**Product**
A small surface-mounted door latch, worked by hand from one side. It is for sliding doors and light hinged doors on cupboards, fitting rooms and pet cages.

**Why**
Buyers want privacy, or a door that stays shut, without cutting into the door. This is not a security lock.

**Use**
- Works on upright faces, on left-hand and right-hand doors, with no parts exchanged.
- Stays shut and stays open without being held.
- Opens with one hand and less than 5 N at the grip.

**Loads**
- Sliding door: a 300 N pull in the opening direction, without lasting bend.
- Hinged door: a 50 N push either way across the door face, without lasting bend.

**Fit**
- One half goes on the frame and one on the door. Each sits on a flat 25 mm wide.
- The joint and its edge trims take up to 20 mm between the flats.
- The two flats may be up to 0.5 mm out of level.
- Each half takes two 4 mm countersunk wood screws (90 degree heads, 8 mm across at most), one above the other at 37 mm centres, to suit our drilling jig.
- Latched size: at most 80 mm wide, 60 mm high and 15 mm off the face.
- Mass: at most 60 g without screws, for sale by post.

**Environment**
- Indoors, sometimes damp, wiped with household cleaners.
- No coating that can flake or be chewed off.

**Volume and cost**
- 200,000 a year.
- Factory cost: at most €0.60, packed with screws.

**Our shop**
We are a general household-hardware maker. In house or nearby we have die casting, plastics moulding, turning and milling, wire forming, presswork, cold heading, welding, plating, polishing and assembly. Stockists supply the usual metals, plastics, springs and fasteners.

---

**Two doors that pull in different directions**

The brief hides two load cases. A sliding door opens along the face, so the latch must hold 300 N in tension across the joint. A hinged door moves through the face, so the same latch must hold 50 N in bending, in either direction.

A barrel bolt handles the second case but not the first: a sliding door opens along the bolt and simply draws it out. A flat bar that swings on the frame and drops behind something on the door can do both. Its weight keeps it shut, so I need no spring, and the hand lifts only about 19 g.

The bar could hook over a headed pin on the door. With an 18 mm bar and a notch 9 mm deep, that is strong enough. But it needs a pivot, a door pin and a grip: three riveted pins. If the grip itself catches behind a tongue on the door, two pins do. At €0.60 and 200,000 a year, I take the tongue.

The joint sets the bar's length. I put the plate centres 43 mm apart, which leaves 23.5 mm between plate edges for the 20 mm joint. The knob then stands 51 mm from the stud, and the bar is 70 mm long. The base plate is symmetrical top to bottom and the keeper side to side, so turning the base unit half round suits the other hand.

**How thick is the bar?**

When the tongue presses the bar inward, the bar bends over the base plate's front edge. The tongue's near edge is 34.75 mm from the stud and the plate's edge 7.5 mm, so the lever is about 27 mm. The weakest section is beside the slot, where two strips of 5.75 mm remain. In 2 mm strip their modulus is 2 × 5.75 × 2²/6 = 7.7 mm³, so 50 N gives about 180 MPa. Pushed outward, the bar bends over the stud's head instead, about 28 mm from the keeper's near edge, and the stress is much the same. At 1.5 mm it would be nearly 320 MPa, past the 280 MPa yield of the steel I choose below. I want one strip for all three flat pieces, and at 2.5 mm throughout the latch would reach the 60 g limit. So all three are 2 mm.

The slot costs strength: a solid bar would see about 115 MPa there. I accept that for the sake of parking. On a plain pivot, the raised bar would only lean on something and could be knocked down. With the slot, the upright bar drops 22 mm over the stud, and two tabs on the base plate's rear edge then block it from turning either way. The tabs are 19 mm apart, so with the door open the 18 mm bar can also be pushed back level between them. Its front end then still reaches 29.5 mm past the base plate, so upright is the position for shutting the door.

The stud sits 2 mm off the plate's centre, towards the keeper. On the centre line, the upright bar's edge would ride about 0.7 mm up the tabs' inner bends.

**A tongue out of the keeper's own metal**

A die-cast zinc keeper would need plating, which can flake. I lance the tongue from the keeper plate and crank it over the bar, so there is no second piece to join.

The gap at the crank is 2.8 mm: 2 mm of bar, 0.2 mm of play and 0.5 mm for a sunken door, with 0.1 mm to spare. The tongue opens by 3 degrees to 3.7 mm at its tip, because play under the stud's head lets the bar rock outward about 0.85 mm there. In the other direction I estimate that the bar can rock 0.4 mm below the keeper's face. With the keeper 0.5 mm proud, that makes 0.9 mm, so the ramp round the keeper's upper end is 1.1 mm deep at its corners.

The bar comes to rest in the crank, 3 degrees below level. The knob's neck is then 0.7 mm beyond the tongue's far edge. Under 300 N it bears on the corner of that edge next to the bar, 13.5 mm from the root and 4.2 mm above the strip's mid-plane. Bending is 300 × 13.5/52 = 78 MPa and torsion 300 × 4.2/15 = 84 MPa, together about 165 MPa.

The window left by the tongue has a worse place. If the screws act as plain pins, the upper one takes about half the pull through two side strips 3.75 mm wide. Each carries 74 N over half the window's length: 74 × 12.9/4.7 = 203 MPa, or nearly 230 MPa with the direct load. Yield along the coil is 260 MPa. It holds, but not by much.

**Two pins from one wire**

Stud and knob share a 9 mm head, a 6 mm neck and a 4.5 mm tail. Only the neck length differs. The stud's is 2.2 mm, so the bar keeps 0.2 mm of play, as long as riveting does not shorten the neck. The knob's is 5 mm, which lifts its head over the tongue. Under 300 N the load acts about 1.1 mm from each pin's seat, which puts 37 MPa of bending and 19 MPa of shear on the tails. Both tails finish flush, since the plate lies on the frame and the bar sweeps over the keeper.

**Steel and dies**

The ban on flaking coatings points to bare stainless. For the strip I take 430: it costs less than 304 and is widely used indoors. The pins are 304 wire, which heads well.

At this volume progressive dies pay for themselves. They ask for inner bends of one thickness, rounded corners, and tabs slit free beside their bends. The bar lies across the coil, where the strip yields later. The keeper lies along it, so that its bends cross the grain; a restrike then coins the ramp and sets the tongue's gap.

Coining the screw seats saves a drilling step, but a quarter of the strip must stay as a land. An 8.4 mm seat sinks the 8 mm head. With a 5.5 mm hole it is 1.45 mm deep and leaves 0.55 mm. A 4.5 mm hole would leave almost nothing.

The pins are cold headed from 5 mm wire. Turning the knob from 9 mm bar would cut over 40% of the metal to chips. All pieces are tumbled to take off burrs, then passivated. The only bought parts are the four wood screws in the pack.

**Assembly**

The knob goes through the bar and its tail is spun flush from behind. The bar is laid on the base plate, then the stud goes through slot and plate and is spun in the same way. I choose an orbital riveter: I estimate that a plain press would need about 34 kN, while the neck bears about 22 kN and would shorten, taking up the bar's play. On site, both plates are screwed on before the bar is lowered, with the keeper set so that the bar drops with the knob just beyond the tongue.

**Check against the brief**

- **300 N pull:** met by calculation, at nearly 230 of 260 MPa in the keeper's side strips. To be confirmed by test.
- **50 N push:** to be tested. The 180 MPa holds for a central load. The flared tongue bears near the bar's lower edge and twists it, so I estimate first yield at only about 60 N. Someone leaning on the door will bend the bar for good. Whether fitting rooms need more than 50 N is still to be asked of the buyer; if so, the bar must be wider.
- **Latched size:** met, 72.4 × 52 × 12.1 mm against 80 × 60 × 15.
- **25 mm flats and 20 mm joint:** met. The halves are 21 and 20 mm wide, with 23.5 mm between them.
- **Screws:** met. Pairs at 37 mm, heads below the face.
- **Flats 0.5 mm out of level:** the nominal clearances allow it; latching is to be tested. The tolerances of strip, stud neck and tongue gap must first be added up against the 0.1 mm to spare.
- **Mass:** met, just under 50 g of the 60 allowed.
- **Either hand:** met, by turning the base unit half round.
- **Stays shut and open:** met at rest, by weight and tabs. Before it drops down its slot, the raised bar leans only 3 degrees past upright, against a rounded bend, so that stop is soft. A clever animal could lift the latched bar, so for pet cages this is not yet met: the bar needs a catch against lifting, which isn't in the model.
- **Under 5 N:** the weight is 0.2 N; friction is to be tested.
- **Damp rooms, no coating:** no coating is used. 430 resists rust less well than 304, so the latch must stay indoors. Bleach can pit it: damp and the usual cleaners are to be tried on samples, and if they mark it, the strip must change and the load sums be redone.
- **€0.60:** not costed; strip, wire, presswork, riveting, screws and packing must be priced before release. The 430 strip, coined seats, headed pins and double use of the knob serve it.

design.py (build123d, millimetres) builds the pieces and their assembly, and ends with product, the parts list, where each made piece names the folder of its shop programs. Its other words: bodies: what moves as one, the first standing still; joins: how the copies of a body hold; joints: a tree, each at 0 in the pose drawn; after: joints that move first; holds_by: the pair that keeps a setting, or hand, or load; stops: copies that meet at the end of a range; order: each copy with the way it comes from, and how far; show: about six seconds of the product at work; stands: false if it is held, hung or bolted down; mounted: what a wall, door or bench holds; carries: the load of its use; yearly: how many are made in a year; spec: the ratings, loads, sizes and flows of such a product; turn: leaves its place by turning.

FILE: design.py
"""Stainless flip latch: a slotted bar swings on a stud and drops behind the keeper's tongue.

The face of door and frame is z = 0; once the latch is fitted, +y is up and the bar falls shut by its weight.
"""
from math import asin, atan2, cos, degrees, hypot, radians, sin, sqrt, tan

from build123d import *


# Cold-rolled 1.4016 to EN 10088-2 yields at 280 MPa across the coil, as the bar lies, and at 260 along it,
# as the tongue lies. PUSH puts 180 MPa on the bar beside its slot, and PULL 165 on the tongue's root.
STRIP = "stainless steel 430"
WIRE = "stainless steel 304"  # stud and knob

# Strip
T = 2
BEND_R = T  # the least that the strip takes
MID_R = BEND_R + T / 2
K_FACTOR = 0.38
CORNER_R = 1  # sharper punch corners chip
EDGE_R = 0.4  # die roll round the faces of plates and tongue

# Both plates; the screw seats take 4 mm countersunk wood screws (DIN 7997, 90 degree head)
SCREW_PITCH = 37
SCREW_HOLE = 5.5  # a coined seat must leave a quarter of the strip as a land
SCREW_SINK = 8.4  # the least that sinks the head flush
SINK_ANGLE = 90
SCREWS = [(0, SCREW_PITCH / 2), (0, -SCREW_PITCH / 2)]

# Base plate; its tabs keep the parked bar from turning: upright beside them, or level between them
BASE_L = 50
BASE_W = 19
BASE_ARCH = 18
STUD_X = 2
TAB_L = 11
TAB_GAP = 19
TAB_H = 7  # from the plate's back
TAB_ROOT = BEND_R - BASE_W / 2  # each tab is slit free back to its root
TAB_YS = [(TAB_GAP + TAB_L) / 2, -(TAB_GAP + TAB_L) / 2]

# Keeper; its tongue is lanced from the plate and cranked over the bar
KEEPER_L = 49
KEEPER_W = 20
KEEPER_ARCH = 16
LEAD_ANGLE = 25  # a ramp round the upper end lifts the falling bar onto the plate
LEAD_Y = 13.5  # its centre: it is 1 wide at the crown and 1.1 deep at the corners
TONGUE_W = 12.5
TONGUE_ROOT = T + (SCREW_HOLE - SCREW_PITCH) / 2  # one thickness clear of the lower hole
TONGUE_L = 18  # beyond the crank
TONGUE_R = 1.5
TONGUE_GAP = 2.8  # at the crank
FLARE = 3  # opens the gap to 3.7 at the tip, clear of the bar however it rocks
CRANK = 60
KNEE = CRANK - FLARE
RAMP_L = (T + TONGUE_GAP - 2 * MID_R * (1 - cos(radians(CRANK)))) / sin(radians(CRANK))
CRANK_END = TONGUE_ROOT + 2 * MID_R * sin(radians(CRANK)) + RAMP_L * cos(radians(CRANK))
CRANK_ARC, KNEE_ARC = (radians(angle) * (BEND_R + K_FACTOR * T) for angle in (CRANK, KNEE))
WINDOW_L = CRANK_ARC + RAMP_L + KNEE_ARC + TONGUE_L  # the unrolled tongue

# Stud and knob
HEAD_D = 9
HEAD_H = 3
HEAD_CHAMFER = 0.5
HEAD_R = 0.2  # left under the head by the heading die
NECK_D = 6
KNOB_NECK = 5  # lifts the knob's head over the tongue
PLAY = 0.2  # of the bar under the stud's head
STUD_NECK = T + PLAY
TAIL_D = 4.5
TAIL_SINK = 6  # the tails are spun flush into countersinks on an orbital riveter

# Bar, measured from the stud when it is drawn out
BAR_L = 70
BAR_W = 18
BAR_ARCH = 16
BAR_TAIL = 11
KNOB_X = 51
SLOT_W = 6.5
SLOT_L = 28  # its rear end lies under the stud's head
STROKE = SLOT_L - NECK_D
SLOT_X = STROKE / 2

# As fitted
KEEPER_X = 43
KEEPER_DROP = 2.5
TILT = 4
BAR_Z = T + PLAY / 2


def arched_strip(length, width, arch):
    """The outline of bar and plates: straight sides and arched ends."""
    side = length / 2 - arch + sqrt(arch**2 - width**2 / 4)
    with BuildSketch() as strip:
        with BuildLine():
            front = RadiusArc((side, width / 2), (side, -width / 2), arch)
            rear = RadiusArc((-side, -width / 2), (-side, width / 2), arch)
            Line(front @ 1, rear @ 0)
            Line(rear @ 1, front @ 0)
        make_face()
        fillet(strip.vertices(), CORNER_R)
    return strip.sketch


def base_outline():
    return arched_strip(BASE_L, BASE_W, BASE_ARCH).rotate(Axis.Z, 90)


def keeper_outline():
    return arched_strip(KEEPER_L, KEEPER_W, KEEPER_ARCH).rotate(Axis.Z, 90)


def bar_outline():
    return Pos(BAR_L / 2 - BAR_TAIL, 0) * arched_strip(BAR_L, BAR_W, BAR_ARCH)


def window_outline():
    """The tongue before it is lanced and cranked."""
    with BuildSketch() as window:
        with Locations((0, TONGUE_ROOT + WINDOW_L / 2)):
            Rectangle(TONGUE_W, WINDOW_L)
        fillet(window.vertices().group_by(Axis.Y)[-1], TONGUE_R)
    return window.sketch


def tab_shape():
    with BuildPart() as tab:
        with BuildSketch(Plane.XZ):
            with BuildLine():
                bend = JernArc((TAB_ROOT, T / 2), (-1, 0), MID_R, -90)
                Line(bend @ 1, ((bend @ 1).X, TAB_H))
            trace(line_width=T)
        extrude(amount=TAB_L / 2, both=True)
        fillet(tab.edges().filter_by(Axis.X).group_by(Axis.Z)[-1], CORNER_R)
    return tab.part


def tongue_shape():
    with BuildPart() as tongue:
        with BuildSketch(Plane.YZ):
            with BuildLine():
                root = JernArc((TONGUE_ROOT, T / 2), (1, 0), MID_R, CRANK)
                ramp = PolarLine(root @ 1, RAMP_L, CRANK)
                knee = JernArc(ramp @ 1, ramp % 1, MID_R, -KNEE)
                PolarLine(knee @ 1, TONGUE_L, FLARE)
            trace(line_width=T)
        extrude(amount=TONGUE_W / 2, both=True)
        fillet(tongue.faces().sort_by(Axis.Y)[-1].edges().sort_by(SortBy.LENGTH)[:2], TONGUE_R)
        fillet(tongue.edges().sort_by(Axis.Z)[-1], EDGE_R)
    return tongue.part


def lead_in():
    """What is coined off the keeper's upper end: a cone that runs out along both sides."""
    run = KEEPER_W / 4
    with BuildPart() as ramp:
        with BuildSketch(Plane.XZ), Locations((KEEPER_W / 2, T)):
            Polygon((0, 0), (run, -run * tan(radians(LEAD_ANGLE))), (run, 0), align=None)
        revolve(axis=Axis.Z, revolution_arc=180)
    return Pos(0, LEAD_Y) * ramp.part


def make_base_plate():
    with BuildPart() as plate:
        with BuildSketch():
            add(base_outline())
        extrude(amount=T)
        fillet(plate.faces().sort_by(Axis.Z)[-1].edges(), EDGE_R)
        with BuildSketch(), Locations(*[(TAB_ROOT, y) for y in TAB_YS]):
            Rectangle(BEND_R, TAB_L, align=(Align.MAX, Align.CENTER))
        extrude(amount=T, mode=Mode.SUBTRACT)
        with Locations(*[(0, y) for y in TAB_YS]):
            add(tab_shape())
        with Locations(Plane.XY.offset(T)), Locations(*SCREWS):
            CounterSinkHole(SCREW_HOLE / 2, SCREW_SINK / 2, counter_sink_angle=SINK_ANGLE)
        with Locations(Location((STUD_X, 0, 0), (180, 0, 0))):  # seat of the stud's tail
            CounterSinkHole(TAIL_D / 2, TAIL_SINK / 2, counter_sink_angle=SINK_ANGLE)
    return plate.part


def make_keeper():
    with BuildPart() as keeper:
        with BuildSketch():
            add(keeper_outline())
            add(window_outline(), mode=Mode.SUBTRACT)
        extrude(amount=T)
        fillet(keeper.faces().sort_by(Axis.Z)[-1].outer_wire().edges(), EDGE_R)
        add(lead_in(), mode=Mode.SUBTRACT)
        add(tongue_shape())
        with Locations(Plane.XY.offset(T)), Locations(*SCREWS):
            CounterSinkHole(SCREW_HOLE / 2, SCREW_SINK / 2, counter_sink_angle=SINK_ANGLE)
    return keeper.part


def make_bar():
    with BuildPart() as bar:
        with BuildSketch():
            add(bar_outline())
            with Locations((SLOT_X, 0)):
                SlotOverall(SLOT_L, SLOT_W, mode=Mode.SUBTRACT)
        extrude(amount=T)
        with Locations(Location((KNOB_X, 0, 0), (180, 0, 0))):  # seat of the knob's tail
            CounterSinkHole(TAIL_D / 2, TAIL_SINK / 2, counter_sink_angle=SINK_ANGLE)
    return bar.part


def shoulder_rivet(neck):
    """Head, neck and riveted tail; the neck stands on z = 0."""
    spread = (TAIL_SINK - TAIL_D) / 2
    with BuildPart() as rivet:
        with BuildSketch(Plane.XZ):
            Polygon((0, -T), (TAIL_SINK / 2, -T), (TAIL_D / 2, spread - T), (TAIL_D / 2, 0),
                    (NECK_D / 2, 0), (NECK_D / 2, neck), (HEAD_D / 2, neck),
                    (HEAD_D / 2, neck + HEAD_H), (0, neck + HEAD_H), align=None)
        revolve(axis=Axis.Z)
        fillet(rivet.edges().filter_by(GeomType.CIRCLE).filter_by_position(Axis.Z, neck - 0.1, neck + 0.1), HEAD_R)
        chamfer(rivet.faces().sort_by(Axis.Z)[-1].edges(), HEAD_CHAMFER)
    return rivet.part


def make_stud():
    return shoulder_rivet(STUD_NECK)


def make_knob():
    return shoulder_rivet(KNOB_NECK)


def swing_to(x, y, side):
    """The turn from TILT at which the bar's upper (1) or lower (-1) edge meets the point x, y."""
    return degrees(atan2(y, x - STUD_X) - side * asin(BAR_W / 2 / hypot(x - STUD_X, y))) - TILT


# The bar drops into the crank of the tongue; past upright it leans on the bend of the upper tab.
SEAT_Y = CRANK_END - sqrt(BEND_R**2 - (BAR_Z - TONGUE_GAP + BEND_R) ** 2) - KEEPER_DROP
LEAN_X = TAB_ROOT - sqrt(BEND_R**2 - (BEND_R - PLAY / 2) ** 2)
LATCHED = swing_to(KEEPER_X + TONGUE_W / 2, SEAT_Y, -1)
RAISED = swing_to(LEAN_X, TAB_GAP / 2 + TAB_L, 1)
UPRIGHT = 90 - TILT

ON_STUD = Location((STUD_X, 0, BAR_Z), (0, 0, TILT))

if __name__ == "__main__":
    assembly = Compound(children=[
        make_base_plate(),  # Base plate-1
        Location((STUD_X, 0, T)) * make_stud(),  # Stud-1
        ON_STUD * make_bar(),  # Bar-1
        ON_STUD * Location((KNOB_X, 0, T)) * make_knob(),  # Knob-1
        Location((KEEPER_X, -KEEPER_DROP, 0)) * make_keeper(),  # Keeper-1
    ])

STAMPED = {"material": STRIP, "finish": "stainless steel"}
RIVETED = {"material": WIRE, "finish": "stainless steel", "set": True}
OUT = [0, 0, 1]  # away from the door
PULL, PUSH = 300, 50  # newtons on a sliding and on a hinged door
CATCH = [KEEPER_X + TONGUE_W / 2, SEAT_Y + BAR_W / 2, T + TONGUE_GAP + T / 2]  # where the tongue takes them

product = {
    "name": "Stainless flip latch",
    "yearly": 200000,
    "pieces": {
        "Base plate": {"folder": "base_plate", **STAMPED},
        "Keeper": {"folder": "keeper", **STAMPED},
        "Bar": {"folder": "bar", **STAMPED},
        "Stud": {"folder": "stud", **RIVETED},
        "Knob": {"folder": "knob", **RIVETED},
    },
    # The keeper travels with the door, which is not drawn; here it stands still
    "bodies": {"frame": ["Base plate-1", "Stud-1", "Keeper-1"], "bar": ["Bar-1", "Knob-1"]},
    "joins": [["Stud-1", "Base plate-1", "stake"], ["Knob-1", "Bar-1", "stake"]],  # riveted flush
    "joints": [{  # the bar swings on the stud and slides on it along its slot
        "name": "bar", "type": "turn-slide", "on": "frame", "moves": "bar",
        "at": ON_STUD.position, "about": OUT,
        "axis": [0, 1, 0],  # the slot turns with the bar; this is its line when upright
        "range": {"turn": [LATCHED, RAISED], "slide": [-STROKE, 0]},
        "after": {"bar.turn": UPRIGHT},  # with the door open it also slides fully when level
        "holds_by": "hand",  # once fitted, its weight keeps it latched, or parked upright
    }],
    "stops": [
        {"joint": "bar.turn", "at": LATCHED, "between": ["Bar-1", "Keeper-1"]},
        {"joint": "bar.turn", "at": RAISED, "between": ["Bar-1", "Base plate-1"]},
        {"joint": "bar.slide", "at": 0, "between": ["Bar-1", "Stud-1"]},
        {"joint": "bar.slide", "at": -STROKE, "between": ["Bar-1", "Stud-1"]},
    ],
    "order": [
        {"put": ["Base plate-1"]},
        {"group": "bar", "steps": [{"put": ["Bar-1"]}, {"put": ["Knob-1"], "from": OUT, "travel": 10}]},
        {"put": ["@bar"], "from": OUT, "travel": 15},
        {"put": ["Stud-1"], "from": OUT, "travel": 15},
        {"put": ["Keeper-1"], "from": [0, -1, 0], "travel": 45},
    ],
    "show": [
        {"move": {"bar.turn": LATCHED}, "seconds": 0.6},
        {"move": {"bar.turn": UPRIGHT}, "seconds": 1.5},
        {"move": {"bar.slide": -STROKE}, "seconds": 1},
        {"move": {"bar.slide": 0}, "seconds": 1},
        {"move": {"bar.turn": LATCHED}, "seconds": 1.5},
    ],
    "carries": [{"on": ["Knob-1"], "newtons": PULL, "way": [1, 0, 0]}],
    "spec": {
        "size": [72, 52, 12], "grams": 48,
        "mates": [["Base plate-1", f"holes {SCREW_PITCH}"], ["Keeper-1", f"holes {SCREW_PITCH}"]],
        "loads": [{"on": "Keeper-1", "newtons": PULL, "way": [-1, 0, 0], "at": CATCH},
                  {"on": "Keeper-1", "newtons": PUSH, "way": OUT, "at": CATCH},
                  {"on": "Keeper-1", "newtons": PUSH, "way": [0, 0, -1], "at": CATCH}],
    },
    "stands": False,
    "mounted": ["Base plate-1", "Keeper-1"],  # by the installer's four wood screws
}
